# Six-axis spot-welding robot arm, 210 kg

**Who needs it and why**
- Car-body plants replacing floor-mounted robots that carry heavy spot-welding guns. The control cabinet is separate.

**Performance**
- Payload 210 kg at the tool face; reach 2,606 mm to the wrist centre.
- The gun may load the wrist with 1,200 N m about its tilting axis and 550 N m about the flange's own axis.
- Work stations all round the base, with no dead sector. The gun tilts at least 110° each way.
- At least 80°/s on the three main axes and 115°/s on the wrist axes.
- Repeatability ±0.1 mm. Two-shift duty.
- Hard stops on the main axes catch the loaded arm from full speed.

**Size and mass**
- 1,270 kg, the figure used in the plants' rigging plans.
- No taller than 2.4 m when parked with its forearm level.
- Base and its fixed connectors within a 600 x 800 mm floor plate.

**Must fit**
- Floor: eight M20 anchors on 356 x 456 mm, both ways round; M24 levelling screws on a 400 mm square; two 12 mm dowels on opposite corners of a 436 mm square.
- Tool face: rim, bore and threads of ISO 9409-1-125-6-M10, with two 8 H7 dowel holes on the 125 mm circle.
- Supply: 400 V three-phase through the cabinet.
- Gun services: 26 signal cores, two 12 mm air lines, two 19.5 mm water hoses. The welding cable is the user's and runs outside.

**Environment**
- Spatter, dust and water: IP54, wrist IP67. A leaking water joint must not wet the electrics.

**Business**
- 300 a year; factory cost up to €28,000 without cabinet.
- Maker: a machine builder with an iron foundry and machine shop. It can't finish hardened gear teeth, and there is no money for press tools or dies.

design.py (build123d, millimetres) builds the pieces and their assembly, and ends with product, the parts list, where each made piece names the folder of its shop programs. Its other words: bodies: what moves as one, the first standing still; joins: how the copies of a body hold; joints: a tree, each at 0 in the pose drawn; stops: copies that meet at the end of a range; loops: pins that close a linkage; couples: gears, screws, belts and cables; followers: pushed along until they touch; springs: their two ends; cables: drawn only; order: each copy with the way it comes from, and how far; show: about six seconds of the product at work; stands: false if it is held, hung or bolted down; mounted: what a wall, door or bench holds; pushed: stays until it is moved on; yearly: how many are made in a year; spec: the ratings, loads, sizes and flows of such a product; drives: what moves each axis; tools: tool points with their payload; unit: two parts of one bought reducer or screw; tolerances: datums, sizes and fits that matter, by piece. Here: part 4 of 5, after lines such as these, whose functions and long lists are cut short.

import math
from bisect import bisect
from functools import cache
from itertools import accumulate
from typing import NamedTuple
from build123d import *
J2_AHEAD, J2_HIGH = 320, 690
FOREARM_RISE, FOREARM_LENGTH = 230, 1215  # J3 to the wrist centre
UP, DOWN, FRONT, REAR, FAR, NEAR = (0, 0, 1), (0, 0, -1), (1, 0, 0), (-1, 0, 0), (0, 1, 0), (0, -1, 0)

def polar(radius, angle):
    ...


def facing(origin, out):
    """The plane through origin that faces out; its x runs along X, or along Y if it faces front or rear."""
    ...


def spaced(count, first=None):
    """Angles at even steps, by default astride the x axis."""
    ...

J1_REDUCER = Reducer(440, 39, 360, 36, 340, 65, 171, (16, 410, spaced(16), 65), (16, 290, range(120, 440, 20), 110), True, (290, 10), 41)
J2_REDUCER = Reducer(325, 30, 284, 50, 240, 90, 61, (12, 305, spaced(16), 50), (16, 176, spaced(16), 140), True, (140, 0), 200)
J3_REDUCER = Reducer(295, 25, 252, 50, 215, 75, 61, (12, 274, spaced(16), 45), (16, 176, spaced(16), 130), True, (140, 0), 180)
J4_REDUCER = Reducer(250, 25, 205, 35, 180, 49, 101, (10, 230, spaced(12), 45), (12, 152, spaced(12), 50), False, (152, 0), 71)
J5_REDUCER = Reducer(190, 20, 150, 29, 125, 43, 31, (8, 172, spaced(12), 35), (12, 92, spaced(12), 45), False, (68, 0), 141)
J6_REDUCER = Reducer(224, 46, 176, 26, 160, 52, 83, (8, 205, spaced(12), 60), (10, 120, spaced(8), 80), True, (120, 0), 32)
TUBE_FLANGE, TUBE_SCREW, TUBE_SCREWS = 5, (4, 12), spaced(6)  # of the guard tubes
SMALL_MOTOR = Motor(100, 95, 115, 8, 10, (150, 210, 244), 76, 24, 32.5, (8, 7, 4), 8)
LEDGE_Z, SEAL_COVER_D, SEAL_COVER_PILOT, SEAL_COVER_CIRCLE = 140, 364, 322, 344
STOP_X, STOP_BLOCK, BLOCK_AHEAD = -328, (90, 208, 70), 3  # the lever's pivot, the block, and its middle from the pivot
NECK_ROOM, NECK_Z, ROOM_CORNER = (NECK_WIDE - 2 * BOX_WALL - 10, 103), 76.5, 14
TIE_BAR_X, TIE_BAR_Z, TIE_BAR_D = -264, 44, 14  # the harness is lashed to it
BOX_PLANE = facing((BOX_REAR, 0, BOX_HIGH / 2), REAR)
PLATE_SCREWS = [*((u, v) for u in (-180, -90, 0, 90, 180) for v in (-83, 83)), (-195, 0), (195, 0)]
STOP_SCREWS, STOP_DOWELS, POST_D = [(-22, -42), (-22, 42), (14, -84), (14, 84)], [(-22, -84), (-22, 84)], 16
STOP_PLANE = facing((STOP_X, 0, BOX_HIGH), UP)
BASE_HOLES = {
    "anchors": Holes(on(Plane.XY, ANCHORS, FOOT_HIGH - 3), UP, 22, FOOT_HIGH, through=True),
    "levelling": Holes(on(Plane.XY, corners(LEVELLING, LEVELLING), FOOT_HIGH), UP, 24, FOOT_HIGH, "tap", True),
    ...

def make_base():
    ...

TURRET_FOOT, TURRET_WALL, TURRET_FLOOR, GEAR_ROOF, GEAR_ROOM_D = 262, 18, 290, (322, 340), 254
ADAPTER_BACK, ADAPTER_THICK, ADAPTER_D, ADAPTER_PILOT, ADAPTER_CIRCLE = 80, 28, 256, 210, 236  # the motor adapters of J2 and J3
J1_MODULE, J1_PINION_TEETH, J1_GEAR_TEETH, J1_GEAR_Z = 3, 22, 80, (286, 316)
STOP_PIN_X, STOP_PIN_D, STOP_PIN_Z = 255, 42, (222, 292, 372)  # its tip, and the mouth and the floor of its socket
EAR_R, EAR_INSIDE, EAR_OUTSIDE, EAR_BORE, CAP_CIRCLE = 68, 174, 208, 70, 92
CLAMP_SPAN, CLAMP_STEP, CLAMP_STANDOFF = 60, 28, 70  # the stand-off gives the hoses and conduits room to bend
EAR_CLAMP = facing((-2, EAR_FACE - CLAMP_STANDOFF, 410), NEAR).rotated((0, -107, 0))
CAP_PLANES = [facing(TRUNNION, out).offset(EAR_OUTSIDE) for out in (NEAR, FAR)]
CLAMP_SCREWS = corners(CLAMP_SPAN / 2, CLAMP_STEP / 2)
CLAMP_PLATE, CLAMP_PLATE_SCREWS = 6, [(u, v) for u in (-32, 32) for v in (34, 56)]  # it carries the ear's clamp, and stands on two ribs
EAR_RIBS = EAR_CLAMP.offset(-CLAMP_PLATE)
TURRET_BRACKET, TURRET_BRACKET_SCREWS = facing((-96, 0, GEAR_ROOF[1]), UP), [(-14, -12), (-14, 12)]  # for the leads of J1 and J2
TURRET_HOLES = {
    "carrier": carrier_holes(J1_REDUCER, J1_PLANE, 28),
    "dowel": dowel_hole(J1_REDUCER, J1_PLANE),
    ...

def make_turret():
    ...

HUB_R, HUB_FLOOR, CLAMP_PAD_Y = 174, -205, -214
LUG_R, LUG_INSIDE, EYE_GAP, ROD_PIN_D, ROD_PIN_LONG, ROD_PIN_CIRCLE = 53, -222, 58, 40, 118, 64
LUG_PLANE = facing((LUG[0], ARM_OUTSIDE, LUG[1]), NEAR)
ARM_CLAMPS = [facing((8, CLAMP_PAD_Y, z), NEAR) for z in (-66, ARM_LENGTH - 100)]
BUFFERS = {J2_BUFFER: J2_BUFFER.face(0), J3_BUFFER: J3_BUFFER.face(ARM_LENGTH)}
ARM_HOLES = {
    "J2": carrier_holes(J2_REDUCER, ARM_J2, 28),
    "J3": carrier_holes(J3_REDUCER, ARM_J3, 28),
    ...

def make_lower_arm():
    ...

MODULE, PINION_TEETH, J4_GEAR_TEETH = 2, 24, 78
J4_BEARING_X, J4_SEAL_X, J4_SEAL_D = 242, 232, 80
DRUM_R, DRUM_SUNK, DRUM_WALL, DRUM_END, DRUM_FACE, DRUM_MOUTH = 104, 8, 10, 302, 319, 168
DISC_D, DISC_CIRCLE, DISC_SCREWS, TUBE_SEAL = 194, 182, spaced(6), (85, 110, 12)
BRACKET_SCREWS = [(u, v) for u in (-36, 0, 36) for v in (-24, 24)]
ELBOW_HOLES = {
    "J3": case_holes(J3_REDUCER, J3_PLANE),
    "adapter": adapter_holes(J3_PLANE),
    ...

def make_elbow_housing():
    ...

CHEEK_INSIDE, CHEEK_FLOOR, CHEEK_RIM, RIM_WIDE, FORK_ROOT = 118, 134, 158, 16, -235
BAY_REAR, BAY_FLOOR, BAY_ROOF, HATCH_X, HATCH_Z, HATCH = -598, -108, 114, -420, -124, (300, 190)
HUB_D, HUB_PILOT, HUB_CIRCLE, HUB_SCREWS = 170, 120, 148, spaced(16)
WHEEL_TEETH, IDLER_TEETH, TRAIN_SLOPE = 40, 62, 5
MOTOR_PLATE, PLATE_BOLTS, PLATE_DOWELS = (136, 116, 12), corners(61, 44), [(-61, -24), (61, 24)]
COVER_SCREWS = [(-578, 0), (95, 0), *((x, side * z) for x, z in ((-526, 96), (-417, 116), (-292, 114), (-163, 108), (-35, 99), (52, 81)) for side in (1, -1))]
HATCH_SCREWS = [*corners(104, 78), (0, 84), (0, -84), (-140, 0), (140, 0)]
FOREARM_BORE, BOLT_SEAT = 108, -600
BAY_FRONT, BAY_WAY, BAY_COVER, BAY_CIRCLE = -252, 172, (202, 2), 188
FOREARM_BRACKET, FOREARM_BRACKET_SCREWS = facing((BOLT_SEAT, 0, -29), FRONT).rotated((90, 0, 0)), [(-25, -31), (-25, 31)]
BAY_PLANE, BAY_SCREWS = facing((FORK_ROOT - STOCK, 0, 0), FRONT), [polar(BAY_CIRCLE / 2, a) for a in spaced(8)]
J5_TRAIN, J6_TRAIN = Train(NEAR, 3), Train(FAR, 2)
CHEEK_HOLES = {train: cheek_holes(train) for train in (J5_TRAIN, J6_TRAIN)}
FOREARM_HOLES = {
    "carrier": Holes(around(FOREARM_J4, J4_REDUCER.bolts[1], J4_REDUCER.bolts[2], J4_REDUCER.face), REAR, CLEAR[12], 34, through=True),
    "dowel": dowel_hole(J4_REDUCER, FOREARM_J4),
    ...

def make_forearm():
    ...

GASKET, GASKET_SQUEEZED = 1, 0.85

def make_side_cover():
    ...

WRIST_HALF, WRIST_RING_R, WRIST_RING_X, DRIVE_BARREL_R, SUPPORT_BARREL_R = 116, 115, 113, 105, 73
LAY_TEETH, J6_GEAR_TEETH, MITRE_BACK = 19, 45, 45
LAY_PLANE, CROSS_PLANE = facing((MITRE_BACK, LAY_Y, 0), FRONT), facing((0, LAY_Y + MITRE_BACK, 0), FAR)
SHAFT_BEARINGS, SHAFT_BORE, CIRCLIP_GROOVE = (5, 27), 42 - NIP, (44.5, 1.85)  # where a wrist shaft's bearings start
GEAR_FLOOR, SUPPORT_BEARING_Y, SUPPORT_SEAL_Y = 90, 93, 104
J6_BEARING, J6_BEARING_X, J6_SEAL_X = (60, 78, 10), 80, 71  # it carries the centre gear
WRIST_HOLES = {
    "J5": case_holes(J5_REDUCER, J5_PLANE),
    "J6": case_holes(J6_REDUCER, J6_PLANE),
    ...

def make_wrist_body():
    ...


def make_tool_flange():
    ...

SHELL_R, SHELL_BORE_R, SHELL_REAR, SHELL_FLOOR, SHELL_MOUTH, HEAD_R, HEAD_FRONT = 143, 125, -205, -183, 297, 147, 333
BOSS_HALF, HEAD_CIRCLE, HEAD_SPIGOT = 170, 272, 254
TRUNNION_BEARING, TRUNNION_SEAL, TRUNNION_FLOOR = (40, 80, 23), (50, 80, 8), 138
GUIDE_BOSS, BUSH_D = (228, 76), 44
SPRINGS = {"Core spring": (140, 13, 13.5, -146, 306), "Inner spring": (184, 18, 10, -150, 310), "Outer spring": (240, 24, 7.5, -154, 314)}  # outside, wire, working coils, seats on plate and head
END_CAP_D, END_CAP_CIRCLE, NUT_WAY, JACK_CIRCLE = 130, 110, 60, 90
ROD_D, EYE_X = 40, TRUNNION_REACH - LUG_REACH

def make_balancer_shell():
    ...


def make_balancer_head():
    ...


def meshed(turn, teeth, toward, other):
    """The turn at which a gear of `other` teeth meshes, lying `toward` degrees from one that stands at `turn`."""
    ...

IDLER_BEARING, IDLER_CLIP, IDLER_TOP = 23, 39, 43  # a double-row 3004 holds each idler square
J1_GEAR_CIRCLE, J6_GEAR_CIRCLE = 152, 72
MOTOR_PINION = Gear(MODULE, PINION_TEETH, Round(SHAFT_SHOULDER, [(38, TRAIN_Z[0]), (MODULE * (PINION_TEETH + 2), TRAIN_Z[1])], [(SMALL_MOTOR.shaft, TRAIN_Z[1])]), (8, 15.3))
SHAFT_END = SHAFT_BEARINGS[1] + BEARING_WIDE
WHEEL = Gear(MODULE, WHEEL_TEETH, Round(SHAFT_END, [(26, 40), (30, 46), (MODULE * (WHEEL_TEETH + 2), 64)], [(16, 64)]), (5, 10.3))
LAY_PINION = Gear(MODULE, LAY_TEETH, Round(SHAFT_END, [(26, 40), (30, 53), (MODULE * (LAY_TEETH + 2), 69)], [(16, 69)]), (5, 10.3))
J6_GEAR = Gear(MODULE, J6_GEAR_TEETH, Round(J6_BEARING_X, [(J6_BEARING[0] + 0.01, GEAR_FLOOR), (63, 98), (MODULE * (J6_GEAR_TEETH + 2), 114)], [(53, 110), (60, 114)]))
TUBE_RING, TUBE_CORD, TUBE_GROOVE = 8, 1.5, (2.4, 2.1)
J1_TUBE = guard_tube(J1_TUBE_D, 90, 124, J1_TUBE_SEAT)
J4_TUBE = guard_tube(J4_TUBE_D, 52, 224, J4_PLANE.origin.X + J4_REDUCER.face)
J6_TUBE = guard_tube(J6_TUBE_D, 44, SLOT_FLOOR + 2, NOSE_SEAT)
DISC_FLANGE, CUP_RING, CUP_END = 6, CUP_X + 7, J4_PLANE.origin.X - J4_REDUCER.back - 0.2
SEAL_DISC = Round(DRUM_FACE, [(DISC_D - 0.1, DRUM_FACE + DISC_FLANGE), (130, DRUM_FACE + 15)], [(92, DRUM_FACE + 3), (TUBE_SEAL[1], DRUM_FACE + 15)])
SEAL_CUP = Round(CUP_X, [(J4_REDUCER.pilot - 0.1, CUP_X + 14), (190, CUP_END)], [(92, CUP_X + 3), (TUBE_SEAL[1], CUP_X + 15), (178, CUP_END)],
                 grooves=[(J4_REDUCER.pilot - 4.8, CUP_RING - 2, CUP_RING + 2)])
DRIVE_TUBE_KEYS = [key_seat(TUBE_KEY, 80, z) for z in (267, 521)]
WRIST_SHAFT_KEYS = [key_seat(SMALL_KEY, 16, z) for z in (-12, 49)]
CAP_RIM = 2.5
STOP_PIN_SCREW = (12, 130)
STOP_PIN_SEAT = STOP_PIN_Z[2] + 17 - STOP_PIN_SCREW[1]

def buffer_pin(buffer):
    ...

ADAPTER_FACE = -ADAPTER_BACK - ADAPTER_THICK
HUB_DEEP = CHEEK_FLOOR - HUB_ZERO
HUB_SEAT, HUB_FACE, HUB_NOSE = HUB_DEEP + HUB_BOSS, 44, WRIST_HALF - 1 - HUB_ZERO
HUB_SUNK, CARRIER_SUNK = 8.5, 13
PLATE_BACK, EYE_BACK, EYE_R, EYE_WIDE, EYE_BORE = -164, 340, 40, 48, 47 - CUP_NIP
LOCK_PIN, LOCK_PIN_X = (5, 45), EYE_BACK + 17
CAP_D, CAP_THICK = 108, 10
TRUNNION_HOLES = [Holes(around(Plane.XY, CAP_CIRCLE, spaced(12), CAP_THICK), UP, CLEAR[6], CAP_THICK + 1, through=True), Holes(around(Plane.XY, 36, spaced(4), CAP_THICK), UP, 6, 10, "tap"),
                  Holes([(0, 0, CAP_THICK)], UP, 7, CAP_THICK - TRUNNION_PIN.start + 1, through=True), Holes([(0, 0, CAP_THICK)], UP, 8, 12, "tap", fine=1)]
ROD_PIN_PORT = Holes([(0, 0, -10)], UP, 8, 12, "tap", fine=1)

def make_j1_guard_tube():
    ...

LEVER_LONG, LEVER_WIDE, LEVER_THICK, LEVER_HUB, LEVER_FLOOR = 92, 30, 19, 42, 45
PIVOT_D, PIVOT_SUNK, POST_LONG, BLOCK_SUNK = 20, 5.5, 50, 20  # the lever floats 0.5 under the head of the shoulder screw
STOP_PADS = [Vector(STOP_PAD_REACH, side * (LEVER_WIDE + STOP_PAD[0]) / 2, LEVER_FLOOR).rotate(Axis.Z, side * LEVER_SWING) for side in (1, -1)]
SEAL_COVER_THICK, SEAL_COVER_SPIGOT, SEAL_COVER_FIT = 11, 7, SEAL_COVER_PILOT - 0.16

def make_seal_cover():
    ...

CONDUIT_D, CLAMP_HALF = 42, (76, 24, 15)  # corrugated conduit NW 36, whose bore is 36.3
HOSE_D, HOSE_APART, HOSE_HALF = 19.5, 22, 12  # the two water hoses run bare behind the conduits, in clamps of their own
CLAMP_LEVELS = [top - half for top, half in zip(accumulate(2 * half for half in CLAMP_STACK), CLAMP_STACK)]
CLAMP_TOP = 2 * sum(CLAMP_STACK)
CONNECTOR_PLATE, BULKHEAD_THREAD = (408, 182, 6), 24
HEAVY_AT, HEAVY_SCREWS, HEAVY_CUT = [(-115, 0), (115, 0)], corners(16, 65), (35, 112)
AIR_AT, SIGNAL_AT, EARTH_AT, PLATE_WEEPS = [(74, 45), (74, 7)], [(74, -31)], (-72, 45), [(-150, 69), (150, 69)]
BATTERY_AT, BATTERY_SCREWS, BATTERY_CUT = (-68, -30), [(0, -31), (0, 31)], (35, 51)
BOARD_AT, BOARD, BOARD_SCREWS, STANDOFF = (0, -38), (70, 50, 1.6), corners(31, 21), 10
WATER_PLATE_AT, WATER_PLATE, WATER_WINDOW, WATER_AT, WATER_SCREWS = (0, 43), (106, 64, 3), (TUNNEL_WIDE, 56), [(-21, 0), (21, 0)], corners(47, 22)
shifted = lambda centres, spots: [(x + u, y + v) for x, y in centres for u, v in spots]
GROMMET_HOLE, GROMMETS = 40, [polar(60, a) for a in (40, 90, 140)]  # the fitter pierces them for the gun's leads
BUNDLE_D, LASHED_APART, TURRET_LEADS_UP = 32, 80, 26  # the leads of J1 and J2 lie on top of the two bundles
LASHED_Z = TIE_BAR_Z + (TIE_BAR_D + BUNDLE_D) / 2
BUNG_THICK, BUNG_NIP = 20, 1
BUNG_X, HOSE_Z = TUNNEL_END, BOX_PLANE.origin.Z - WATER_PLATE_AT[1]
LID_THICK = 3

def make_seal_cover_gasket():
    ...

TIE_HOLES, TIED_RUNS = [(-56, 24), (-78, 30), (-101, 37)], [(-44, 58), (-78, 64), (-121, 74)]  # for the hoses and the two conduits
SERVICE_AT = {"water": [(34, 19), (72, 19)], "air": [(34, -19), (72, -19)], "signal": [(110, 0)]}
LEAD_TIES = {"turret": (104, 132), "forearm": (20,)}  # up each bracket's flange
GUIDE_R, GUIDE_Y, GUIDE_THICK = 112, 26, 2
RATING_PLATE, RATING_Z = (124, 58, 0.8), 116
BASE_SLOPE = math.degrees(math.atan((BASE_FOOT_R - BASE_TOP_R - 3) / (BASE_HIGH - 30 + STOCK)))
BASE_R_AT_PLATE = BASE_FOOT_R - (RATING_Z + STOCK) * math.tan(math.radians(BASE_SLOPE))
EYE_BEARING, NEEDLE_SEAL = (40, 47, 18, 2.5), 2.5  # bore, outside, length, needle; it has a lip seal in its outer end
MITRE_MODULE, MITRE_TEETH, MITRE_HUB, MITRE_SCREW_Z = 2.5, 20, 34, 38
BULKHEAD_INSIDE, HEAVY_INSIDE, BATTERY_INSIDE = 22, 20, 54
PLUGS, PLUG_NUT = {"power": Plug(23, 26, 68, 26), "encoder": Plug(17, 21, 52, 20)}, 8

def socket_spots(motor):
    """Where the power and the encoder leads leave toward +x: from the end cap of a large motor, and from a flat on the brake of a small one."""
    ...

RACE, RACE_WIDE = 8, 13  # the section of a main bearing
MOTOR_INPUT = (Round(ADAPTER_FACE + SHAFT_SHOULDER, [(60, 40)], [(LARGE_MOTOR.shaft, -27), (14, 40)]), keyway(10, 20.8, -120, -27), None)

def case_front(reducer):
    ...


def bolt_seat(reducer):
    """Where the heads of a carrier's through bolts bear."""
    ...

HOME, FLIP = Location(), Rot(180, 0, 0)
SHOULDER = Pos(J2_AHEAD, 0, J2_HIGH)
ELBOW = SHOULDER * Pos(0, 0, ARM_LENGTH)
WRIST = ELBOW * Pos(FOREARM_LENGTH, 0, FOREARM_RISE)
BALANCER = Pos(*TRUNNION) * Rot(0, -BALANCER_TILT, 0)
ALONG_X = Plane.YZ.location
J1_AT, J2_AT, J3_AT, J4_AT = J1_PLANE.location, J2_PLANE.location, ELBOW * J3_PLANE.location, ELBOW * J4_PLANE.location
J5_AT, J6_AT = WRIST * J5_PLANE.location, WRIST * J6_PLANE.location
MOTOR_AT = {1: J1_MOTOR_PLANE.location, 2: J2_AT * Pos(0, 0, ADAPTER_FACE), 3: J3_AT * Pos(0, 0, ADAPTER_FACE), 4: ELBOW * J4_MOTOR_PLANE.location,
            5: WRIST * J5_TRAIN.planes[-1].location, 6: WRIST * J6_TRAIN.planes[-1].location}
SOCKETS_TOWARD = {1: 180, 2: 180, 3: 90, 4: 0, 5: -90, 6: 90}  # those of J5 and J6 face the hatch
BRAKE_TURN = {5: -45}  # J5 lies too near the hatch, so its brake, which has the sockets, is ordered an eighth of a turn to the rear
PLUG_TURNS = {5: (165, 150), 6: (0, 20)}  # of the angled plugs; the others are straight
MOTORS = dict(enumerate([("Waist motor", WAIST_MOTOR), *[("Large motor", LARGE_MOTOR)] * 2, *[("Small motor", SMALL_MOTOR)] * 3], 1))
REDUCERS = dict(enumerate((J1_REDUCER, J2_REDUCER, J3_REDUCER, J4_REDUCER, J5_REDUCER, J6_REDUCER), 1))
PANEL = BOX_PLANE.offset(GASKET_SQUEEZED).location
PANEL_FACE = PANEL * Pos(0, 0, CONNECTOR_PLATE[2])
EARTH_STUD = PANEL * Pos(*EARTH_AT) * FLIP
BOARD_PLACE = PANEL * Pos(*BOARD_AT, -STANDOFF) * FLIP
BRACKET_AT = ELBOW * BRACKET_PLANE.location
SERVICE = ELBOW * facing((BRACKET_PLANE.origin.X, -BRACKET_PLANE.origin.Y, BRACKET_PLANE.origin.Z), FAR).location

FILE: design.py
SERVICE_PORTS = {kind: [SERVICE * Pos(48 + 2 * LID_THICK, v, u + 2 * LID_THICK) * Rot(0, 90, 0) for u, v in spots] for kind, spots in SERVICE_AT.items()}
WATER_PANEL = PANEL_FACE * Pos(*WATER_PLATE_AT)
WATER_PORTS = {"water": [WATER_PANEL * Pos(*spot, WATER_PLATE[2]) for spot in WATER_AT]}
PANEL_PORTS = {kind: [PANEL_FACE * Pos(*spot) for spot in spots] for kind, spots in (("air", AIR_AT), ("signal", SIGNAL_AT))}
LEVER_AT = STOP_PLANE.offset(LEVER_FLOOR).location
PLACES, BODIES, JOINS, ORDER, SCREWS = {}, {"base": []}, [], [], {}


def fit(piece, body, *places, **joins):
    """Places copies of a piece on a body, and gives their names."""
    first = len(PLACES.setdefault(piece, [])) + 1
    PLACES[piece] += places
    names = [f"{piece}-{first + k}" for k in range(len(places))]
    BODIES.setdefault(body, []).extend(names)
    JOINS.extend([name, other, how] for how, other in joins.items() for name in names)
    return names


def point(at):
    return [round(v, 3) for v in at.position]


def way(at, sign=1):
    return [round(sign * v, 5) + 0 for v in at.z_axis.direction]


def put(copies, direction, travel):
    return {"put": [f"@{copies}"] if isinstance(copies, str) else copies, "from": list(direction), "travel": travel}


def bench(name, first, *steps):
    """A group that is built aside."""
    ORDER.append({"group": name, "steps": [{"put": [f"@{first}"] if isinstance(first, str) else first}, *steps]})
    return name


def lift(at, z, turn=0):
    return at * Pos(0, 0, z) * Rot(0, 0, turn)


def spots(at, points, z=0):
    return [at * Pos(u, v, z) for u, v in points]


def circle_of(at, circle, angles, z=0):
    return spots(at, [polar(circle / 2, a) for a in angles], z)


def flipped(places):
    return [at * FLIP for at in places]


def screws(d, length, body, places, standard="ISO4762"):
    name = f"{'Screw' if standard == 'ISO4762' else 'Button screw'} M{d}x{length}"
    SCREWS[name] = standard, d, length
    return put(fit(name, body, *places), way(places[0]), length + 10)


def plugged(body, at, *ports):
    places = [[at * Plane(p, z_dir=holes.out).location for p in holes.at] for holes in ports]
    return [put(fit("Grease plug", body, *row), way(row[0]), 20) for row in places]


def bearing(name, at, shaft, inner_body, housing, outer_body):
    return fit(f"{name} inner ring", inner_body, at, **shaft) + fit(f"{name} outer ring", outer_body, at, **housing)


def reducer_unit(j, at, fixed, turning, driven=None, turn=0):
    """Without `driven`, the input gear goes in with the motor."""
    name, reducer = f"J{j} reducer", REDUCERS[j]
    return [*fit(f"{name} case", fixed, at), *fit(f"{name} main bearing", fixed, lift(at, 2), lift(at, case_front(reducer) - RACE_WIDE)), *fit(f"{name} O-ring", fixed, lift(at, -7)),
            *fit(f"{name} carrier", turning, at), *(fit(f"{name} input", driven, lift(at, 0, turn)) if driven else [])]


def carrier_dowel(j, at, body, into=None):
    """It is pressed into the carrier, or from the other side `into` the link, with its lands across the radius."""
    circle, angle = REDUCERS[j].dowel
    place = lift(at, REDUCERS[j].face, angle) * Pos(circle / 2, 0) * (FLIP if into else HOME)
    return put(fit("Carrier dowel", body, place, press=into or f"J{j} reducer carrier-1"), way(place), 25)


def tube_steps(j, tube, at, body):
    """A guard tube goes in with its O-ring, and is screwed down."""
    name, (d, face) = f"J{j} guard tube", tube.outside[-1]
    bench(name, fit(name, body, at), put(fit(f"J{j} tube O-ring", body, lift(at, face - TUBE_FLANGE - TUBE_RING)), way(at, -1), face - tube.start))
    return [put(name, way(at), face - tube.start + 15), screws(*TUBE_SCREW, body, circle_of(at, d - 10, TUBE_SCREWS, face))]


def case_screws(reducer, at, body):
    thread, circle, angles, length = reducer.screws
    return screws(thread, length, body, circle_of(at, circle, angles, reducer.flange))


def through_bolts(reducer, at, body):
    thread, circle, angles, length = reducer.bolts
    return screws(thread, length, body, flipped(circle_of(at, circle, angles, bolt_seat(reducer))))


def socket_side(j):
    return lift(MOTOR_AT[j], 0, SOCKETS_TOWARD[j] + BRAKE_TURN.get(j, 0))


def plug_places(j):
    return [lift(socket_side(j) * facing(spot, FRONT).location, 0, turn) for spot, turn in zip(socket_spots(MOTORS[j][1]), PLUG_TURNS.get(j, (0, 0)))]


def plug_steps(j, body):
    """Those of J5 and J6 come up through the hatch."""
    style, hatch = ("Angled", [[0, 0, -110]]) if j in PLUG_TURNS else ("Straight", [])
    return [{"put": fit(f"{style} {kind} plug", body, at), "path": [way(at, PLUG_NUT + 2), *hatch]} for kind, at in zip(PLUGS, plug_places(j))]


def motor_unit(j, body, turn=0):
    name, at = MOTORS[j][0], MOTOR_AT[j]
    fixed = [copy for part in ("housing", "stator", "brake", "encoder") for copy in fit(f"{name} {part}", body, socket_side(j) if part == "brake" else lift(at, 0, SOCKETS_TOWARD[j]))]
    return [*fixed, *fit(f"{name} O-ring", body, lift(at, 3.75)), *fit(f"{name} rotor", f"J{j} rotor", lift(at, 0, turn))]


def motor_screws(j, body):
    motor = MOTORS[j][1]
    return screws(motor.screw, 20 if motor == SMALL_MOTOR else 35, body, flipped(circle_of(MOTOR_AT[j], motor.circle, spaced(4), -motor.flange)))


def capped(cap, thread, length, body, face):
    """The steps that clamp a keyed gear on its shaft."""
    return [put(fit(cap, body, face), way(face), 15), screws(thread, length, body, [lift(face, CAP_RIM)], "ISO7380")]


def small_pinion(j, turn):
    at, body = MOTOR_AT[j], f"J{j} rotor"
    return [put(fit("Motor pinion", body, lift(at, 0, turn)), way(at), 50), *capped("Pinion cap", 8, 25, body, lift(at, MOTOR_PINION.faces[1]))]


def keys(name, body, at, seats):
    places = [lift(at * facing(seat.at, seat.out).location, 0, 90) for seat in seats]
    return put(fit(name, body, *places), way(places[0]), 15)


def fittings(ports, body, thick):
    places = sum(ports.values(), [])
    return [put([copy for kind, row in ports.items() for copy in fit(f"{kind.capitalize()} bulkhead", body, *row)], way(places[0]), 35),
            put(fit("Bulkhead nut", body, *(lift(at, -thick - 6) for at in places)), way(places[0], -1), 25)]


def waist():
    pinion_turn = -meshed(0, J1_GEAR_TEETH, 90, J1_PINION_TEETH)
    ledge, motor = Pos(0, 0, LEDGE_Z - GASKET_SQUEEZED), MOTOR_AT[1]
    bench("turret", fit("Turret", "turret", HOME),
          *tube_steps(1, J1_TUBE, HOME, "turret"),
          put(fit("Stop pin", "turret", Pos(STOP_PIN_X, 0)), DOWN, 120),
          screws(*STOP_PIN_SCREW, "turret", [Pos(STOP_PIN_X, 0, STOP_PIN_SEAT) * FLIP]),
          *plugged("turret", HOME, TURRET_HOLES["grease"], TURRET_HOLES["J2 grease"]),
          put(fit("Turret lead bracket", "turret", TURRET_BRACKET.location), UP, 200), screws(5, 12, "turret", spots(TURRET_BRACKET.location, TURRET_BRACKET_SCREWS, LID_THICK)))
    bench("seal cover", fit("Seal cover", "base", ledge),
          put(fit("J1 tube seal", "base", lift(ledge, SEAL_COVER_SPIGOT - 12), press="Seal cover-1"), UP, 25),
          put(fit("Seal cover gasket", "base", ledge), UP, 20))
    bench("waist", fit("Base", "base", HOME),
          {"put": fit("Neck bung", "base", facing((BUNG_X, 0, NECK_Z), FRONT).location, press="Base-1"), "path": [[90, 0, 0], [0, 0, -160]]},
          *plugged("base", HOME, BASE_HOLES["grease"]),
          put(reducer_unit(1, J1_AT, "base", "turret", "J1 gear"), UP, 80),
          case_screws(J1_REDUCER, J1_AT, "base"), carrier_dowel(1, J1_AT, "turret"),
          put(fit("J1 centre gear", "J1 gear", Pos(0, 0, J1_GEAR_Z[0])), UP, 30),
          screws(8, 30, "J1 gear", circle_of(HOME, J1_GEAR_CIRCLE, spaced(8), J1_GEAR_Z[0] + 18)),
          put(bearing("J1 gear bearing", Pos(0, 0, GEAR_ROOF[0]), {"press": "J1 centre gear-1"}, "J1 gear", {}, "turret"), UP, 30),
          put("turret", UP, 240),
          through_bolts(J1_REDUCER, J1_AT, "turret"),
          put("seal cover", DOWN, 170),
          screws(8, 20, "base", flipped(circle_of(ledge, SEAL_COVER_CIRCLE, spaced(8), -SEAL_COVER_THICK))))
    bench("J1 motor", motor_unit(1, "turret", pinion_turn),
          put(fit("J1 pinion", "J1 rotor", lift(motor, 0, pinion_turn)), DOWN, 90),
          put(fit("End washer", "J1 rotor", lift(motor, 89)), DOWN, 30),
          screws(12, 45, "J1 rotor", [lift(motor, 101)]))
    block_at = STOP_PLANE.location
    bench("stop block", fit("Stop block", "base", block_at), put(fit("Stop pad", "base", *(block_at * Pos(p) for p in STOP_PADS), glue="Stop block-1"), UP, 35),
          put(fit("Stop lever", "stop lever", lift(LEVER_AT, 0.05)), UP, 35), put(fit("Shoulder screw", "base", lift(LEVER_AT, -PIVOT_SUNK)), UP, 60))
    ORDER.extend([
        {"put": ["@waist"]}, put("J1 motor", UP, 500), motor_screws(1, "turret"), *plug_steps(1, "turret"),
        put("stop block", REAR, 200), screws(16, 70, "base", spots(block_at, STOP_SCREWS, STOP_BLOCK[2] - BLOCK_SUNK)) | {"travel": 110},
        put(fit("Stop post", "base", *spots(block_at, STOP_DOWELS, -20), glue="Base-1"), UP, 100)])


def big_motor(j, at, body):
    """The adapter and the motor of J2 or J3. A draw screw clamps the reducer's input gear on the motor's shaft."""
    rotor = f"J{j} rotor"
    bench(f"J{j} motor", motor_unit(j, body), put(fit(f"J{j} reducer input", rotor, at), NEAR, 90), screws(12, 90, rotor, [lift(at, MOTOR_INPUT[0].outside[-1][1])]))
    bench(f"J{j} adapter", fit("Motor adapter", body, at), put(fit("Adapter O-ring", body, lift(at, 4.35 - ADAPTER_BACK)), NEAR, 15))
    return [put(f"J{j} adapter", FAR, 330), screws(10, 40, body, flipped(circle_of(at, ADAPTER_CIRCLE, spaced(8), ADAPTER_FACE))), put(f"J{j} motor", FAR, 420), motor_screws(j, body), *plug_steps(j, body)]


def shoulder():
    stops = []
    for name, (buffer, face) in zip(("Buffer", "Elbow buffer"), BUFFERS.items()):
        at = SHOULDER * face.location
        pin = bench(f"{name} pin", fit(f"{name} pin", "lower arm", at), put(fit(f"{name} sleeve", "lower arm", at), NEAR, buffer.sunk + buffer.sleeve[1] + 5))
        stops += [put(pin, FAR, buffer.sunk + 10), screws(*buffer.screw, "lower arm", [lift(at, buffer_pin(buffer).bore[0][1])])]
    bench("lower arm", fit("Lower arm", "lower arm", SHOULDER), *stops, *plugged("lower arm", SHOULDER, ARM_HOLES["grease"]))
    steps = [put(reducer_unit(2, J2_AT, "turret", "lower arm"), NEAR, 600), case_screws(J2_REDUCER, J2_AT, "turret"), carrier_dowel(2, J2_AT, "lower arm"),
             put("lower arm", NEAR, 450), through_bolts(J2_REDUCER, J2_AT, "lower arm"), *big_motor(2, J2_AT, "turret")]
    ORDER.extend(steps)

def elbow():
    axis, pinion_turn = ELBOW * Pos(0, 0, FOREARM_RISE) * ALONG_X, meshed(0, J4_GEAR_TEETH, 90, PINION_TEETH)
    bench("J4 drive tube", fit("J4 drive tube", "J4 gear", axis), keys("Tube key", "J4 gear", axis, DRIVE_TUBE_KEYS[:1]),
          put(fit("J4 gear", "J4 gear", axis, press="J4 drive tube-1"), REAR, 50),
          put(bearing("Thin bearing", lift(axis, J4_BEARING_X), {"press": "J4 drive tube-1"}, "J4 gear", {"press": "Elbow housing-1"}, "elbow"), REAR, 20))
    bench("seal disc", fit("J4 seal disc", "elbow", axis), put(fit("Drive tube seal", "elbow", lift(axis, SEAL_DISC.bore[1][1]) * FLIP, press="J4 seal disc-1"), FRONT, 25))
    bench("seal cup", fit("J4 seal cup", "elbow", axis), put(fit("Drive tube seal", "elbow", lift(axis, SEAL_CUP.bore[0][1]), press="J4 seal cup-1"), FRONT, 35),
          put(fit("Seal cup O-ring", "elbow", lift(axis, CUP_RING)), FRONT, 30))
    bench("J4 motor", motor_unit(4, "elbow", pinion_turn), *small_pinion(4, pinion_turn))
    bench("J3 reducer", reducer_unit(3, J3_AT, "elbow", "lower arm"), carrier_dowel(3, J3_AT, "lower arm"))
    bench("J4 reducer", reducer_unit(4, J4_AT, "elbow", "forearm", "J4 gear"), carrier_dowel(4, J4_AT, "forearm"))
    bench("elbow", fit("Elbow housing", "elbow", ELBOW),
          put("J3 reducer", NEAR, 200), case_screws(J3_REDUCER, J3_AT, "elbow"),
          put(fit("J4 tube seal", "elbow", lift(axis, J4_SEAL_X), press="Elbow housing-1"), FRONT, 370),
          put("J4 drive tube", FRONT, 360),
          put("seal disc", FRONT, 280), screws(5, 12, "elbow", circle_of(axis, DISC_CIRCLE, DISC_SCREWS, DRUM_FACE + DISC_FLANGE)),
          put("seal cup", FRONT, 120), keys("Tube key", "J4 gear", axis, DRIVE_TUBE_KEYS[1:]),
          put("J4 reducer", FRONT, 100), case_screws(J4_REDUCER, J4_AT, "elbow"),
          *tube_steps(4, J4_TUBE, axis, "forearm"),
          *plugged("elbow", ELBOW, ELBOW_HOLES["grease"], ELBOW_HOLES["drain"], ELBOW_HOLES["J3 grease"], ELBOW_HOLES["J4 grease"]),
          put("J4 motor", REAR, 480), motor_screws(4, "elbow"), *plug_steps(4, "elbow"),
          put(fit("Conduit bracket", "elbow", BRACKET_AT), NEAR, 60), screws(6, 16, "elbow", spots(BRACKET_AT, BRACKET_SCREWS, LID_THICK), "ISO7380"),
          put(fit("Service bracket", "elbow", SERVICE), FAR, 60), screws(6, 16, "elbow", spots(SERVICE, BRACKET_SCREWS, LID_THICK), "ISO7380"),
          *fittings(SERVICE_PORTS, "elbow", LID_THICK))
    steps = [put("elbow", FAR, 300), through_bolts(J3_REDUCER, J3_AT, "lower arm"), *big_motor(3, J3_AT, "elbow")]
    ORDER.extend(steps)


def wrist_shaft(body, at, housing, housing_body, shimmed=True):
    """A shaft with its keys and two bearings, and the steps that seat it."""
    shaft = fit("Wrist shaft", body, at)
    rear, front = (bearing("Bearing", lift(at, z), {"press": shaft[0]}, body, {"press": housing}, housing_body) for z in SHAFT_BEARINGS)
    shim = [put(fit("Shim", body, at), way(at, -1), 35)] if shimmed else []
    bench(body, shaft, put(rear, way(at, -1), 50), put(front, way(at), 45), *shim, keys("Shaft key", body, at, WRIST_SHAFT_KEYS))
    return [put(body, way(at), 160), put(fit("Bore circlip", housing_body, lift(at, SHAFT_END), snap=housing), way(at), 100)]


def mitre_gear(body, at):
    return fit("Mitre gear", body, lift(at, -MITRE_BACK)), fit("Set screw", body, lift(at, MITRE_SCREW_Z - MITRE_BACK) * facing((0, 16, 0), FAR).location)


LAY_TURN, CROSS_TURN = -90, 180 / MITRE_TEETH


def wrist():
    axis, lay = WRIST * ALONG_X, lift(WRIST * LAY_PLANE.location, 0, LAY_TURN)
    gear_turn = meshed(LAY_TURN, LAY_TEETH, 180, J6_GEAR_TEETH)
    bench("J6 reducer", reducer_unit(6, J6_AT, "wrist", "flange", "J6 gear", gear_turn),
          *tube_steps(6, J6_TUBE, axis, "flange"), carrier_dowel(6, J6_AT, "flange"),
          put(fit("Tool flange", "flange", axis), FRONT, 20), through_bolts(J6_REDUCER, J6_AT, "flange"),
          put(fit("J6 centre gear", "J6 gear", lift(axis, 0, gear_turn)), REAR, 55),
          screws(4, 25, "J6 gear", flipped(circle_of(lift(axis, 0, gear_turn), J6_GEAR_CIRCLE, spaced(8), J6_GEAR.faces[0]))),
          put(bearing("J6 gear bearing", lift(axis, J6_BEARING_X), {"press": "J6 centre gear-1"}, "J6 gear", {"press": "Wrist body-1"}, "wrist"), REAR, 30))
    seating = wrist_shaft("lay shaft", lay, "Wrist body-1", "wrist")
    gear, screw = mitre_gear("lay shaft", lay)
    guides = [WRIST * Rot(turn, 0, 0) * facing((0, GUIDE_Y, 0), NEAR).location for turn in (0, 180)]
    bench("wrist", fit("Wrist body", "wrist", WRIST), *seating,
          {"put": gear, "path": [[-26, 0, 0], [0, 100, 0]]}, put(screw, FAR, 60),
          put(fit("Lay pinion", "lay shaft", lay), FRONT, 90), *capped("Wheel cap", 6, 20, "lay shaft", lift(lay, LAY_PINION.faces[1])),
          put(fit("J6 tube seal", "wrist", lift(axis, J6_SEAL_X), press="Wrist body-1"), FRONT, 100),
          put("J6 reducer", FRONT, 100), case_screws(J6_REDUCER, J6_AT, "wrist"),
          put(reducer_unit(5, J5_AT, "wrist", "forearm", "J5 shaft"), NEAR, 90), case_screws(J5_REDUCER, J5_AT, "wrist"),
          put(bearing("Thin bearing", WRIST * facing((0, SUPPORT_BEARING_Y, 0), FAR).location, {}, "forearm", {"press": "Wrist body-1"}, "wrist"), FAR, 40),
          put(fit("Hub seal", "wrist", WRIST * facing((0, WRIST_HALF, 0), NEAR).location, press="Wrist body-1"), FAR, 25),
          *plugged("wrist", WRIST, *(holes for name, holes in WRIST_HOLES.items() if "grease" in name)),
          put(fit("Cable guide", "wrist", *guides), REAR, 240),
          screws(5, 10, "wrist", [WRIST * facing(p, REAR).offset(GUIDE_THICK).location for p in WRIST_HOLES["guides"].at], "ISO7380"))


def gear_train(j, train, shaft_body, turn):
    """The steps that fill and close one cheek."""
    hub, *idlers, motor = [WRIST * plane.location for plane in train.planes]
    toward = 180 + TRAIN_SLOPE * (1 if train.out == NEAR else -1)
    turns = [turn]
    for a, b in zip(train.teeth, train.teeth[1:]):
        turns.append(meshed(turns[-1], a, toward, b))
    bench(f"J{j} motor", motor_unit(j, "forearm", turns[-1]), put(fit("Motor plate", "forearm", motor), train.out, 50), motor_screws(j, "forearm"), *small_pinion(j, turns[-1]))
    axles, rim, wheel = fit("Idler axle", "forearm", *idlers), lift(hub, CHEEK_RIM - CHEEK_FLOOR), lift(hub, -HUB_DEEP, turn)
    diamond = lift(spots(motor, PLATE_DOWELS)[1], 0, math.degrees(math.atan2(*PLATE_DOWELS[1][::-1])))
    steps = [put(fit("Dowel", "forearm", spots(motor, PLATE_DOWELS, -8)[0], press="Forearm-1") + fit("Diamond pin", "forearm", diamond, press="Forearm-1"), train.out, 45),
             put(f"J{j} motor", train.out, 290), screws(6, 20, "forearm", spots(motor, PLATE_BOLTS, MOTOR_PLATE[2])),
             put(fit("Wrist wheel", shaft_body, wheel), train.out, 40), *capped("Wheel cap", 6, 20, shaft_body, lift(wheel, WHEEL.faces[1]))]
    for k, (at, axle, idler_turn) in enumerate(zip(idlers, axles, turns[1:]), 1):
        body, clip = f"J{j} idler {k}", lift(at, IDLER_CLIP)
        idler = fit("Idler", body, lift(at, 0, idler_turn))
        bench(body, idler, put(bearing("Idler bearing", lift(at, IDLER_BEARING), {"press": axle}, "forearm", {"press": idler[0]}, body), train.out, 25),
              put(fit("Bore circlip", body, clip, snap=idler[0]), train.out, 15), put([axle], way(at, -1), 35), put(fit("Shaft circlip", "forearm", clip, snap=axle), train.out, 15))
        steps.append(put(body, train.out, 45))
    return [*steps, screws(8, 45, "forearm", [lift(at, IDLER_TOP) for at in idlers], "ISO7380"),
            put(fit("Cover gasket", "forearm", rim), train.out, 35), put(fit("Side cover", "forearm", lift(rim, GASKET_SQUEEZED)), train.out, 35),
            screws(5, 16, "forearm", spots(rim, COVER_SCREWS, GASKET_SQUEEZED + 8), "ISO7380")]


def forearm():
    near, far = (WRIST * train.planes[0].offset(-HUB_DEEP).location for train in (J5_TRAIN, J6_TRAIN))
    cross, hatch = lift(far, 0, CROSS_TURN), WRIST * facing((HATCH_X, 0, HATCH_Z), DOWN).offset(GASKET_SQUEEZED).location
    seating = wrist_shaft("J5 shaft", near, "Drive hub-1", "forearm", shimmed=False)
    bench("drive hub", fit("Drive hub", "forearm", near), *seating, carrier_dowel(5, J5_AT, "forearm", "Drive hub-1"))
    seating = wrist_shaft("cross shaft", cross, "Support hub-1", "forearm")
    gear, screw = mitre_gear("cross shaft", cross)
    bench("mitre gear", gear, put(screw, way(PLACES["Set screw"][-1]), 20))
    bench("support hub", fit("Support hub", "forearm", far), *seating, put("mitre gear", NEAR, 40))
    thread, circle, angles, length = J4_REDUCER.bolts
    bracket = WRIST * FOREARM_BRACKET.location
    bolts, bay = screws(thread, length, "forearm", circle_of(WRIST * ALONG_X, circle, angles, BOLT_SEAT)), WRIST * BAY_PLANE.location
    cover = lift(bay, GASKET_SQUEEZED + BAY_COVER[1])
    bench("bay cover", fit("Bay cover", "forearm", lift(bay, GASKET_SQUEEZED)), put(fit("Grommet", "forearm", *spots(cover, GROMMETS)), FRONT, 15))
    steps = [put(fit("Forearm", "forearm", WRIST), FRONT, 30), bolts | {"travel": 450},
             put(fit("Forearm lead bracket", "forearm", bracket), FRONT, 90), screws(5, 12, "forearm", spots(bracket, FOREARM_BRACKET_SCREWS, LID_THICK)),
             put(fit("Bay gasket", "forearm", bay), FRONT, 360), put("bay cover", FRONT, 360), screws(5, 10, "forearm", spots(cover, BAY_SCREWS), "ISO7380"),
             *plugged("forearm", WRIST, *(holes["grease"] for holes in (FOREARM_HOLES, *CHEEK_HOLES.values()))),
             put("wrist", FRONT, 260), put("drive hub", NEAR, 100), put("support hub", FAR, 110),
             *(screws(8, 16, "forearm", circle_of(at, HUB_CIRCLE, HUB_SCREWS, HUB_FACE - HUB_SUNK)) for at in (near, far)),
             screws(*J5_REDUCER.bolts[::3], "forearm", circle_of(near, *J5_REDUCER.bolts[1:3], HUB_FACE - CARRIER_SUNK)),
             *gear_train(5, J5_TRAIN, "J5 shaft", 0), *gear_train(6, J6_TRAIN, "cross shaft", CROSS_TURN), *plug_steps(5, "forearm"), *plug_steps(6, "forearm"),
             put(fit("Hatch gasket", "forearm", lift(hatch, -GASKET)), DOWN, 30), put(fit("Hatch cover", "forearm", hatch), DOWN, 30),
             screws(5, 12, "forearm", spots(hatch, HATCH_SCREWS, LID_THICK), "ISO7380")]
    ORDER.extend(steps)


def needle_bearing(name, at, housing, housing_body, pin_body):
    return fit(f"{name} cup", housing_body, at, press=housing) + fit(f"{name} seal", housing_body, at) + fit(f"{name} needles", pin_body, at)


def balancer():
    axis, eye = BALANCER * ALONG_X, BALANCER * Pos(EYE_X, 0, 0) * Rot(90, 0, 0)
    ahead, behind, pin = way(axis), way(axis, -1), SHOULDER * LUG_PLANE.location
    bench("rod eye", fit("Rod eye", "balancer rod", eye),
          *(put(needle_bearing("Eye bearing", lift(at, EYE_WIDE / 2 - 1 - EYE_BEARING[2]), "Rod eye-1", "balancer rod", "lower arm"), way(at), 35) for at in (eye, eye * FLIP)))
    bench("spring pack", fit("Balancer head", "balancer", BALANCER),
          put(fit("Rod bush", "balancer", lift(axis, GUIDE_BOSS[0]), press="Balancer head-1"), behind, 50),
          put(fit("Rod bush", "balancer", lift(axis, HEAD_FRONT - 41), press="Balancer head-1"), ahead, 50),
          put(fit("Balancer rod", "balancer rod", axis), ahead, 550), put("rod eye", ahead, 35),
          put(fit("Lock pin", "balancer rod", eye * Pos(LOCK_PIN_X - EYE_X, 0, -LOCK_PIN[1] / 2), press="Rod eye-1"), NEAR, 55),
          *(put(fit(name, "balancer", lift(axis, spring[3])), behind, 520) for name, spring in SPRINGS.items()),
          put(fit("Spring plate", "balancer rod", axis), behind, 90),
          put(fit("Rod nut", "balancer rod", lift(axis, PLATE_BACK - 21.5)), behind, 50), put(fit("Rod lock nut", "balancer rod", lift(axis, PLATE_BACK - 33.5)), behind, 30))
    cap = lift(axis, SHELL_REAR) * FLIP
    bosses = []
    for out in (NEAR, FAR):
        at = BALANCER * facing((0, 0, 0), out).location
        bosses += [put(bearing("Trunnion bearing", lift(at, TRUNNION_FLOOR), {}, "turret", {"press": "Balancer shell-1"}, "balancer"), out, 45),
                   put(fit("Trunnion bearing seal", "balancer", lift(at, BOSS_HALF) * FLIP, press="Balancer shell-1"), out, 20)]
    bench("balancer", fit("Balancer shell", "balancer", BALANCER), *bosses,
          put("spring pack", ahead, 520), screws(10, 40, "balancer", circle_of(axis, HEAD_CIRCLE, spaced(12), HEAD_FRONT - 16)))
    ORDER.append(put("balancer", behind, 850))
    for at in (plane.location for plane in CAP_PLANES):
        ORDER.extend([put(fit("Trunnion pin", "turret", at), way(at), 80), screws(6, 25, "turret", circle_of(at, CAP_CIRCLE, spaced(12), CAP_THICK)), *plugged("turret", at, TRUNNION_HOLES[3])])
    # two jack screws in the shell's floor hold the rod out while its pin goes in, and the end cap goes on last
    ORDER.extend([put(fit("Rod pin", "lower arm", pin), NEAR, 130), screws(5, 16, "lower arm", circle_of(pin, ROD_PIN_CIRCLE, spaced(8), 8)), *plugged("lower arm", pin, ROD_PIN_PORT),
                  put(fit("Balancer end cap", "balancer", cap), behind, 20), screws(6, 16, "balancer", circle_of(cap, END_CAP_CIRCLE, spaced(4), LID_THICK), "ISO7380")])


def dressing():
    ORDER.extend([put(fit("Clamp plate", "turret", EAR_RIBS.location), NEAR, 30), screws(6, 16, "turret", spots(EAR_CLAMP.location, CLAMP_PLATE_SCREWS))])
    for body, at in (("turret", EAR_CLAMP.location), *(("lower arm", SHOULDER * plane.location) for plane in ARM_CLAMPS)):
        for name, level in zip(("Hose clamp half", "Clamp half", "Clamp half"), CLAMP_LEVELS):
            for turn in (-90, 90):
                halves = [at * Pos(0, side * CLAMP_STEP / 2, level) * Rot(turn, 0, 0) * Pos(0, 0, -CLAMP_HALF[2] / 2) for side in (1, -1)]
                ORDER.append(put(fit(name, body, *halves), NEAR, 150))
        ORDER.append(screws(6, CLAMP_TOP + 10, body, spots(at, CLAMP_SCREWS, CLAMP_TOP)))
    posts = spots(BOARD_PLACE, BOARD_SCREWS, -STANDOFF)
    bench("connector plate", fit("Connector plate", "base", PANEL), *fittings(PANEL_PORTS, "base", CONNECTOR_PLATE[2]),
          put([*fit("Power connector", "base", PANEL_FACE * Pos(*HEAVY_AT[0])), *fit("Encoder connector", "base", PANEL_FACE * Pos(*HEAVY_AT[1]))], REAR, 35),
          put(fit("Battery pack", "base", PANEL_FACE * Pos(*BATTERY_AT)), REAR, 70),
          screws(4, 10, "base", spots(PANEL_FACE, shifted(HEAVY_AT, HEAVY_SCREWS) + shifted([BATTERY_AT], BATTERY_SCREWS), 5)),
          put(fit("Earth washer", "base", EARTH_STUD), FRONT, 10), screws(5, 6, "base", [lift(EARTH_STUD, 1)]),
          put(fit("Standoff", "base", *posts), FRONT, 20), put(fit("Battery board", "base", BOARD_PLACE), FRONT, 60), screws(3, 6, "base", spots(BOARD_PLACE, BOARD_SCREWS, BOARD[2])))
    bench("water plate", fit("Water plate", "base", WATER_PANEL), *fittings(WATER_PORTS, "base", WATER_PLATE[2]))
    label = facing((0, -BASE_R_AT_PLATE - 0.1, RATING_Z), NEAR).location * Rot(-BASE_SLOPE, 0, 0)
    ORDER.extend([put(fit("Plate gasket", "base", BOX_PLANE.location), REAR, 20), put("connector plate", REAR, 80), screws(6, 16, "base", spots(PANEL_FACE, PLATE_SCREWS)),
                  put("water plate", REAR, 40), screws(5, 8, "base", spots(WATER_PANEL, WATER_SCREWS, WATER_PLATE[2])),
                  put(fit("Rating plate", "base", label, glue="Base-1"), NEAR, 60)])


for stage in (waist, shoulder, elbow, wrist, forearm, balancer, dressing):
    stage()

# ---------------------------------------------------------------- harness


def station(body, at, place, heading):
    return body, (at * Pos(*place)).position, ((at * Pos(*heading)).position - at.position).normalized()


# The pair of hoses, the inner and the outer conduit, as places and headings: from the slot in the ear to its clamp, round the loop below J2, and over the elbow.
# The loop bows outward and is 820 long between its clamps, so that the conduits flex on 3.5 diameters or more
HOSES, INNER, OUTER = range(3)
EAR_BENDS = ([((-120, -461, 400), (4, -100, 0)), ((-98, -534, 391), (59, -81, -5))],
             [((-151, -468, 400), (3, -99, -5)), ((-131, -543, 388), (49, -87, -11))],
             [((-198, -463, 399), (17, -98, -3)), ((-149, -597, 383), (65, -76, -2))])
J2_LOOPS = ([((98, -596, 448), (76, -58, 33)), ((166, -627, 461), (100, -10, 11)), ((209, -623, 466), (95, 29, 8)),
             ((267, -564, 481), (28, 97, 9)), ((214, -299, 464), (43, 90, 12)), ((301, -225, 523), (51, 13, 85))],
            [((101, -641, 453), (72, -64, 30)), ((224, -666, 478), (96, 31, 7)), ((312, -569, 467), (20, 96, -22)),
             ((288, -466, 436), (-59, 79, -18)), ((251, -369, 446), (0, 95, 27)), ((291, -278, 504), (51, 44, 73))],
            [((120, -702, 432), (66, -73, 11)), ((227, -745, 467), (92, 11, 33)), ((316, -684, 508), (45, 82, 35)),
             ((334, -580, 520), (1, 100, -26)), ((330, -499, 489), (-26, 85, -39)), ((323, -378, 490), (5, 88, 46))])
ARM_WAY = [(10, 2, 30, 0.05), (50, 5, 195, 0.15), (60, 6, 420, 0), (10, 4, 862, -0.05)]  # x, inward, z and lean, round the boss of the J2 buffer
J3_BENDS = ([((7, -291, 114), (-17, -25, 95)), ((-10, -248, 227), (-3, 75, 66))],
            [((-20, -317, 121), (-23, 1, 97)), ((-45, -247, 247), (-6, 84, 54))],
            [((-27, -373, 135), (-32, 2, 95)), ((-84, -266, 279), (-16, 93, 33))])


def clamped(body, at, run, way=1):
    """A run is straight through both rows of a clamp."""
    return [station(body, at, (0, way * end * (CLAMP_STEP + CLAMP_HALF[2]) / 2, CLAMP_LEVELS[run]), (0, way, 0)) for end in (-1, 1)]


def outside_run(run):
    """The way of the hoses or of a conduit, from the slot in the ear to the top of the elbow."""
    hub, (lower, upper) = CLAMP_PAD_Y - CLAMP_LEVELS[run], (clamped("lower arm", SHOULDER * plane.location, run) for plane in ARM_CLAMPS)
    return [*(station("turret", HOME, *spot) for spot in EAR_BENDS[run]), *clamped("turret", EAR_CLAMP.location, run, -1), *(station("turret", HOME, *spot) for spot in J2_LOOPS[run]),
            *lower, *(station("lower arm", SHOULDER, (x, hub + inward, z), (lean, 0, 1)) for x, inward, z, lean in ARM_WAY), *upper,
            *(station("elbow", ELBOW, *spot) for spot in J3_BENDS[run]), station("elbow", BRACKET_AT, (*TIED_RUNS[run], -14), DOWN)]


def tied(run, up=0):
    """A bundle's way over the tie bar and through the bung."""
    return [station("base", HOME, (x, LASHED_APART * (1 if run == OUTER else -1), LASHED_Z + up), FRONT) for x in (TIE_BAR_X, BUNG_X + BUNG_THICK)]


# In the turret, the three runs pass ahead of the far ear and under the balancer
TURRET_WAYS = ([((5, -63, 466), (-35, -89, 30)), ((-56, -181, 422), (-47, -72, -52)), ((-97, -296, 396), (-15, -99, 1))],
               [((-39, -90, 447), (-54, -83, 15)), ((-133, -290, 401), (-23, -97, 1))],
               [((-54, -36, 455), (-54, -83, 12)), ((-109, -120, 438), (-49, -83, -27)), ((-180, -288, 400), (-26, -97, 0))])


def trunk(run):
    """The way of the bundle that goes through a conduit, from the neck of the base on."""
    side = 1 if run == OUTER else -1
    return [*tied(run), station("base", HOME, (-78, side * 36, 52), (1, -side * 0.25, 0)), station("base", HOME, (0, side * 26, 138), UP), station("turret", HOME, (0, side * 26, 360), UP),
            *(station("turret", HOME, *spot) for spot in TURRET_WAYS[run]), *outside_run(run)]


TURRET_TIES = [TURRET_BRACKET.location * Pos(2 * LID_THICK, 0, 2 * LID_THICK + u) for u in LEAD_TIES["turret"]]
FOREARM_TIE = WRIST * FOREARM_BRACKET.location * Pos(2 * LID_THICK, 0, 2 * LID_THICK + LEAD_TIES["forearm"][0])
TIED_OFF = 13  # from a bracket's flange to the middle of its bundle
TURRET_TRUNK = [station("base", HOME, (-26, 0, 155), UP), station("turret", HOME, (-26, 0, 335), UP), *(station("turret", tie, (TIED_OFF, 0, 0), UP) for tie in TURRET_TIES)]
# Screened leads with a brake pair: 4G2.5, 4G4 and 4G1.5. Each conduit is 47% full: the inner has the power leads, the outer the air, the signals and the encoders' leads
POWER_LEADS, ENCODER_LEAD = dict(enumerate((13.5, 15, 15, 11.5, 11.5, 11.5), 1)), 7
POWER_SEATS = {1: (7.2, 0), 2: (-7.4, 0), 3: (0, -7.6), 4: (9.3, 2.4), 5: (0, 9.6), 6: (-9.3, 2.4)}
ENCODER_SEATS = {1: (3.7, -10), 2: (-3.7, -11), 3: (9.3, 3.4), 4: (-9.3, 3.4), 5: (9, 10.6), 6: (-9, 10.6)}
SERVICE_SEATS = {"air": [(6.2, -6), (-6.2, -6)], "signal": [(0, 5.6)]}


def beside(stations, u, v):
    """A way that keeps its place (u, v) in a bundle."""
    across, moved = Vector(FAR), []
    for body, place, heading in stations:
        across = (across - heading * across.dot(heading)).normalized()
        moved.append((body, place + across * u + heading.cross(across) * v, heading))
    return moved


def cable(d, stations, finish="black rubber"):
    return {"d": d, "finish": finish, "through": [[body, [round(v, 1) for v in place], [round(v, 3) for v in heading]] for body, place, heading in stations]}


def motor_lead(j, encoder):
    """From the power or the encoder connector to a motor's plug."""
    d, body = ENCODER_LEAD if encoder else POWER_LEADS[j], ("turret", "turret", "elbow", "elbow", "forearm", "forearm")[j - 1]
    run, seat, side = OUTER if encoder else INNER, (ENCODER_SEATS if encoder else POWER_SEATS)[j], 1 if encoder else -1
    first = station("base", PANEL_FACE, (HEAVY_AT[encoder][0], 16 * (1, 2, 5, 6, 4, 3).index(j) - 34, -HEAVY_INSIDE), DOWN)
    last = station(body, plug_places(j)[encoder], *[*PLUGS.values()][encoder].outlet(j in PLUG_TURNS))
    if j < 3:
        rising = station("base", HOME, (-98, side * 16 + (3 - 2 * j) * (d + 1) / 2, 84 - 10 * encoder), (1, -side * 0.35, 0))
        trunk_way = [*beside(tied(run, TURRET_LEADS_UP - 2 - 3 * encoder), (3 - 2 * j) * (d + 1) / 2, 0), rising, *beside(TURRET_TRUNK, *seat)]
    else:
        trunk_way = beside(trunk(run), *seat)
    hollow = [station("elbow", ELBOW, (-28 - 8 * encoder, -36, 244), (0.55, 0.65, -0.45)), station("elbow", ELBOW, (70, 0, FOREARM_RISE), FRONT),
              station("elbow", ELBOW, (215, 0, FOREARM_RISE), FRONT), station("forearm", WRIST, (BOLT_SEAT - 40, 0, -8), FRONT), station("forearm", FOREARM_TIE, (TIED_OFF, 0, 0), UP)]
    tail = {1: [station("turret", HOME, (-186, 70 + 44 * (1 - encoder), 612), (-0.3, 0.6, 0.75))],
            2: [station("turret", HOME, (-120, 40, 570), (-0.2, 0.8, 0.5)), station("turret", HOME, (-130, 270, 590), (0.2, 0.95, 0.1)), station("turret", HOME, (0, 358, 670), (0.95, 0.2, 0.25))],
            3: [station("elbow", ELBOW, (-85, 130, 290), FAR), station("elbow", ELBOW, (-34, 320, 250), (0.35, 0.55, -0.75))],
            4: [station("elbow", ELBOW, (-66, 30, 322), (0, 1, 0.2)), station("elbow", ELBOW, (-26 - 24 * encoder, 180 - 34 * encoder, 342), (0.75, 0.66, 0))], 5: hollow, 6: hollow}[j]
    # the leads of J6 dip under the J5 motor
    under = [station("forearm", WRIST, (-515, -18 - 20 * encoder, -62), (0.6, -0.15, -0.75)), station("forearm", WRIST, (-440, -30 - 18 * encoder, -103), FRONT)] if j == 6 else []
    spread = Vector(0, (1 if j % 2 else -1) * (d + 1) / 2, 5.5 * side)
    return cable(d, [first, *trunk_way, *((body, place + spread, heading) for body, place, heading in tail), *under, last])


def service_end(kind, k):
    last = station("elbow", SERVICE_PORTS[kind][k], (0, 0, -BULKHEAD_INSIDE), UP)
    back, up = {"water": (64 + 24 * k, 50), "air": (76 + 24 * k, 64), "signal": (118, 72)}[kind]
    return ("elbow", Vector(J2_AHEAD - back, last[1].Y - 92, last[1].Z + up), Vector(0, 1, -0.35).normalized()), last


def service_line(kind, k):
    """From a fitting on the connector plate to its twin on the elbow."""
    d, finish = {"air": (12, "blue plastic"), "signal": (11, "black rubber")}[kind]
    return cable(d, [station("base", PANEL_PORTS[kind][k], (0, 0, -BULKHEAD_INSIDE), DOWN), *beside(trunk(OUTER), *SERVICE_SEATS[kind][k]), *service_end(kind, k)], finish)

def water_hose(k):
    """It lies loose in the tunnel and in a loop on the base's floor; from J1 on it runs beside its twin, flat to what it passes."""
    side = 1 if k else -1
    loop = [((BUNG_X + BUNG_THICK, WATER_AT[1][0], HOSE_Z), FRONT), ((-100, 56, 14), (1, 0.5, -0.1)), ((58, 144, 12), (0.91, 0.42, 0)), ((136, 132, 14), (0.75, -0.66, 0.04)), ((162, 62, 26), (-0.25, -0.95, 0.2)),
            ((98, 13, 60), (-0.9, -0.08, 0.42)), ((27, 11, 150), UP)]
    base = [station("base", HOME, (x, side * y, z), (u, side * v, w)) for (x, y, z), (u, v, w) in loop]
    middle = [station("turret", HOME, (29, 0, 375), UP), *(station("turret", HOME, *spot) for spot in TURRET_WAYS[HOSES]), *outside_run(HOSES)]
    towards = [FAR, (-1, 0, 0.3), REAR, (-1, 0, -1), *[DOWN] * 8, (1, 0, -1), *[FRONT] * 10, (1, 0, 0.5), UP]  # from the middle to the second hose
    pair = [(body, place + heading.cross(Vector(toward)).cross(heading).normalized() * (side * HOSE_APART / 2), heading) for (body, place, heading), toward in zip(middle, towards)]
    return cable(HOSE_D, [station("base", WATER_PORTS["water"][k], (0, 0, -BULKHEAD_INSIDE), DOWN), *base, *pair, *service_end("water", k)])


def lashing(body, at, under, over, wide=CONDUIT_D):
    """A cable tie that runs aslant round a bundle and what it is lashed to, between two points on the xz plane of `at`."""
    middle, reach = (Vector(under) + Vector(over)) / 2, Vector(over) - Vector(under)
    loop = at * Pos(middle.X, 0, middle.Y) * Rot(0, math.degrees(math.atan2(reach.X, reach.Y)), 0) * Rot(0, 0, -45)
    wide, high = 0.78 * wide, reach.length / 2
    return cable(3, [station(body, loop, (wide * c, 0, high * s), (-wide * s, 0, high * c)) for c, s in (polar(1, a) for a in range(-90, 271, 90))], "black plastic")


def run_tie(hole, centre):
    over = Vector(centre) + (Vector(centre) - Vector(hole)).normalized() * (CONDUIT_D / 2 + 2)
    return lashing("elbow", lift(BRACKET_AT, LID_THICK / 2) * Rot(-90, 0, 0), hole, over)


def lead_tie(body, at):
    """Through a pair of holes in a lead bracket, and round the leads."""
    spots = [((-LID_THICK - 3, 0), (0, -1)), ((-LID_THICK / 2, -14), (1, 0)), ((TIED_OFF, -17), (1, 0)), ((TIED_OFF + 15, 0), (0, 1)), ((TIED_OFF, 17), (-1, 0)), ((-LID_THICK / 2, 14), (-1, 0))]
    return cable(3, [station(body, at, (*place, 0), (*heading, 0)) for place, heading in spots + spots[:1]], "black plastic")


CLAMP_HEAD = (CLAMP_SPAN / 2, -CLAMP_STEP / 2, CLAMP_TOP + 6)
BOARD_PLUGS = {"J1": (24, 0), "J2": (-4, 16)}
CABLES = [*(cable(CONDUIT_D, outside_run(run), "black plastic") for run in (INNER, OUTER)),
          *(motor_lead(j, encoder) for j in MOTORS for encoder in (0, 1)),
          *(service_line(kind, k) for kind, ports in PANEL_PORTS.items() for k in range(len(ports))), water_hose(0), water_hose(1),
          cable(4, [station("base", PANEL_FACE, (*BATTERY_AT, -BATTERY_INSIDE), DOWN), station("base", PANEL_FACE, (-24, -34, -78), FRONT), station("base", BOARD_PLACE, (*BOARD_PLUGS["J1"], BOARD[2]), DOWN)]),
          cable(5, [station("base", BOARD_PLACE, (*BOARD_PLUGS["J2"], BOARD[2]), UP), station("base", PANEL_FACE, (56, -60, -72), FRONT), station("base", PANEL_FACE, (HEAVY_AT[1][0], -48, -HEAVY_INSIDE), UP)]),
          cable(4, [station("base", PANEL_FACE, (HEAVY_AT[0][0] + 11, 54, -HEAVY_INSIDE), DOWN), station("base", PANEL_FACE, (-88, 50, -40), FRONT), station("base", EARTH_STUD, (0, 0, 6), DOWN)], "green plastic"),
          cable(4, [station("turret", EAR_CLAMP.location, CLAMP_HEAD, (0, -1, 0.3)), *beside(outside_run(OUTER)[4:10], 0, 24), station("lower arm", SHOULDER * ARM_CLAMPS[0].location, CLAMP_HEAD, (0, 1, -0.5))]),
          *(lashing("base", Pos(0, side * LASHED_APART, 0), (TIE_BAR_X, TIE_BAR_Z - TIE_BAR_D / 2 - 3), (TIE_BAR_X, LASHED_Z + TURRET_LEADS_UP + 12), BUNDLE_D) for side in (1, -1)),
          *(lead_tie("turret", tie) for tie in TURRET_TIES), lead_tie("forearm", FOREARM_TIE), *map(run_tie, TIE_HOLES, TIED_RUNS)]


if __name__ == "__main__":
    assembly = Compound(children=[
        *[at * make_base() for at in PLACES["Base"]],  # Base
        *[at * make_turret() for at in PLACES["Turret"]],  # Turret
        *[at * make_lower_arm() for at in PLACES["Lower arm"]],  # Lower arm
        *[at * make_elbow_housing() for at in PLACES["Elbow housing"]],  # Elbow housing
        *[at * make_forearm() for at in PLACES["Forearm"]],  # Forearm
        *[at * make_side_cover() for at in PLACES["Side cover"]],  # Side cover
        *[at * make_wrist_body() for at in PLACES["Wrist body"]],  # Wrist body
        *[at * make_tool_flange() for at in PLACES["Tool flange"]],  # Tool flange
        *[at * make_balancer_shell() for at in PLACES["Balancer shell"]],  # Balancer shell
        *[at * make_balancer_head() for at in PLACES["Balancer head"]],  # Balancer head
        *[at * make_seal_cover() for at in PLACES["Seal cover"]],  # Seal cover
        *[at * make_seal_cover_gasket() for at in PLACES["Seal cover gasket"]],  # Seal cover gasket
        *[at * make_j1_guard_tube() for at in PLACES["J1 guard tube"]],  # J1 guard tube
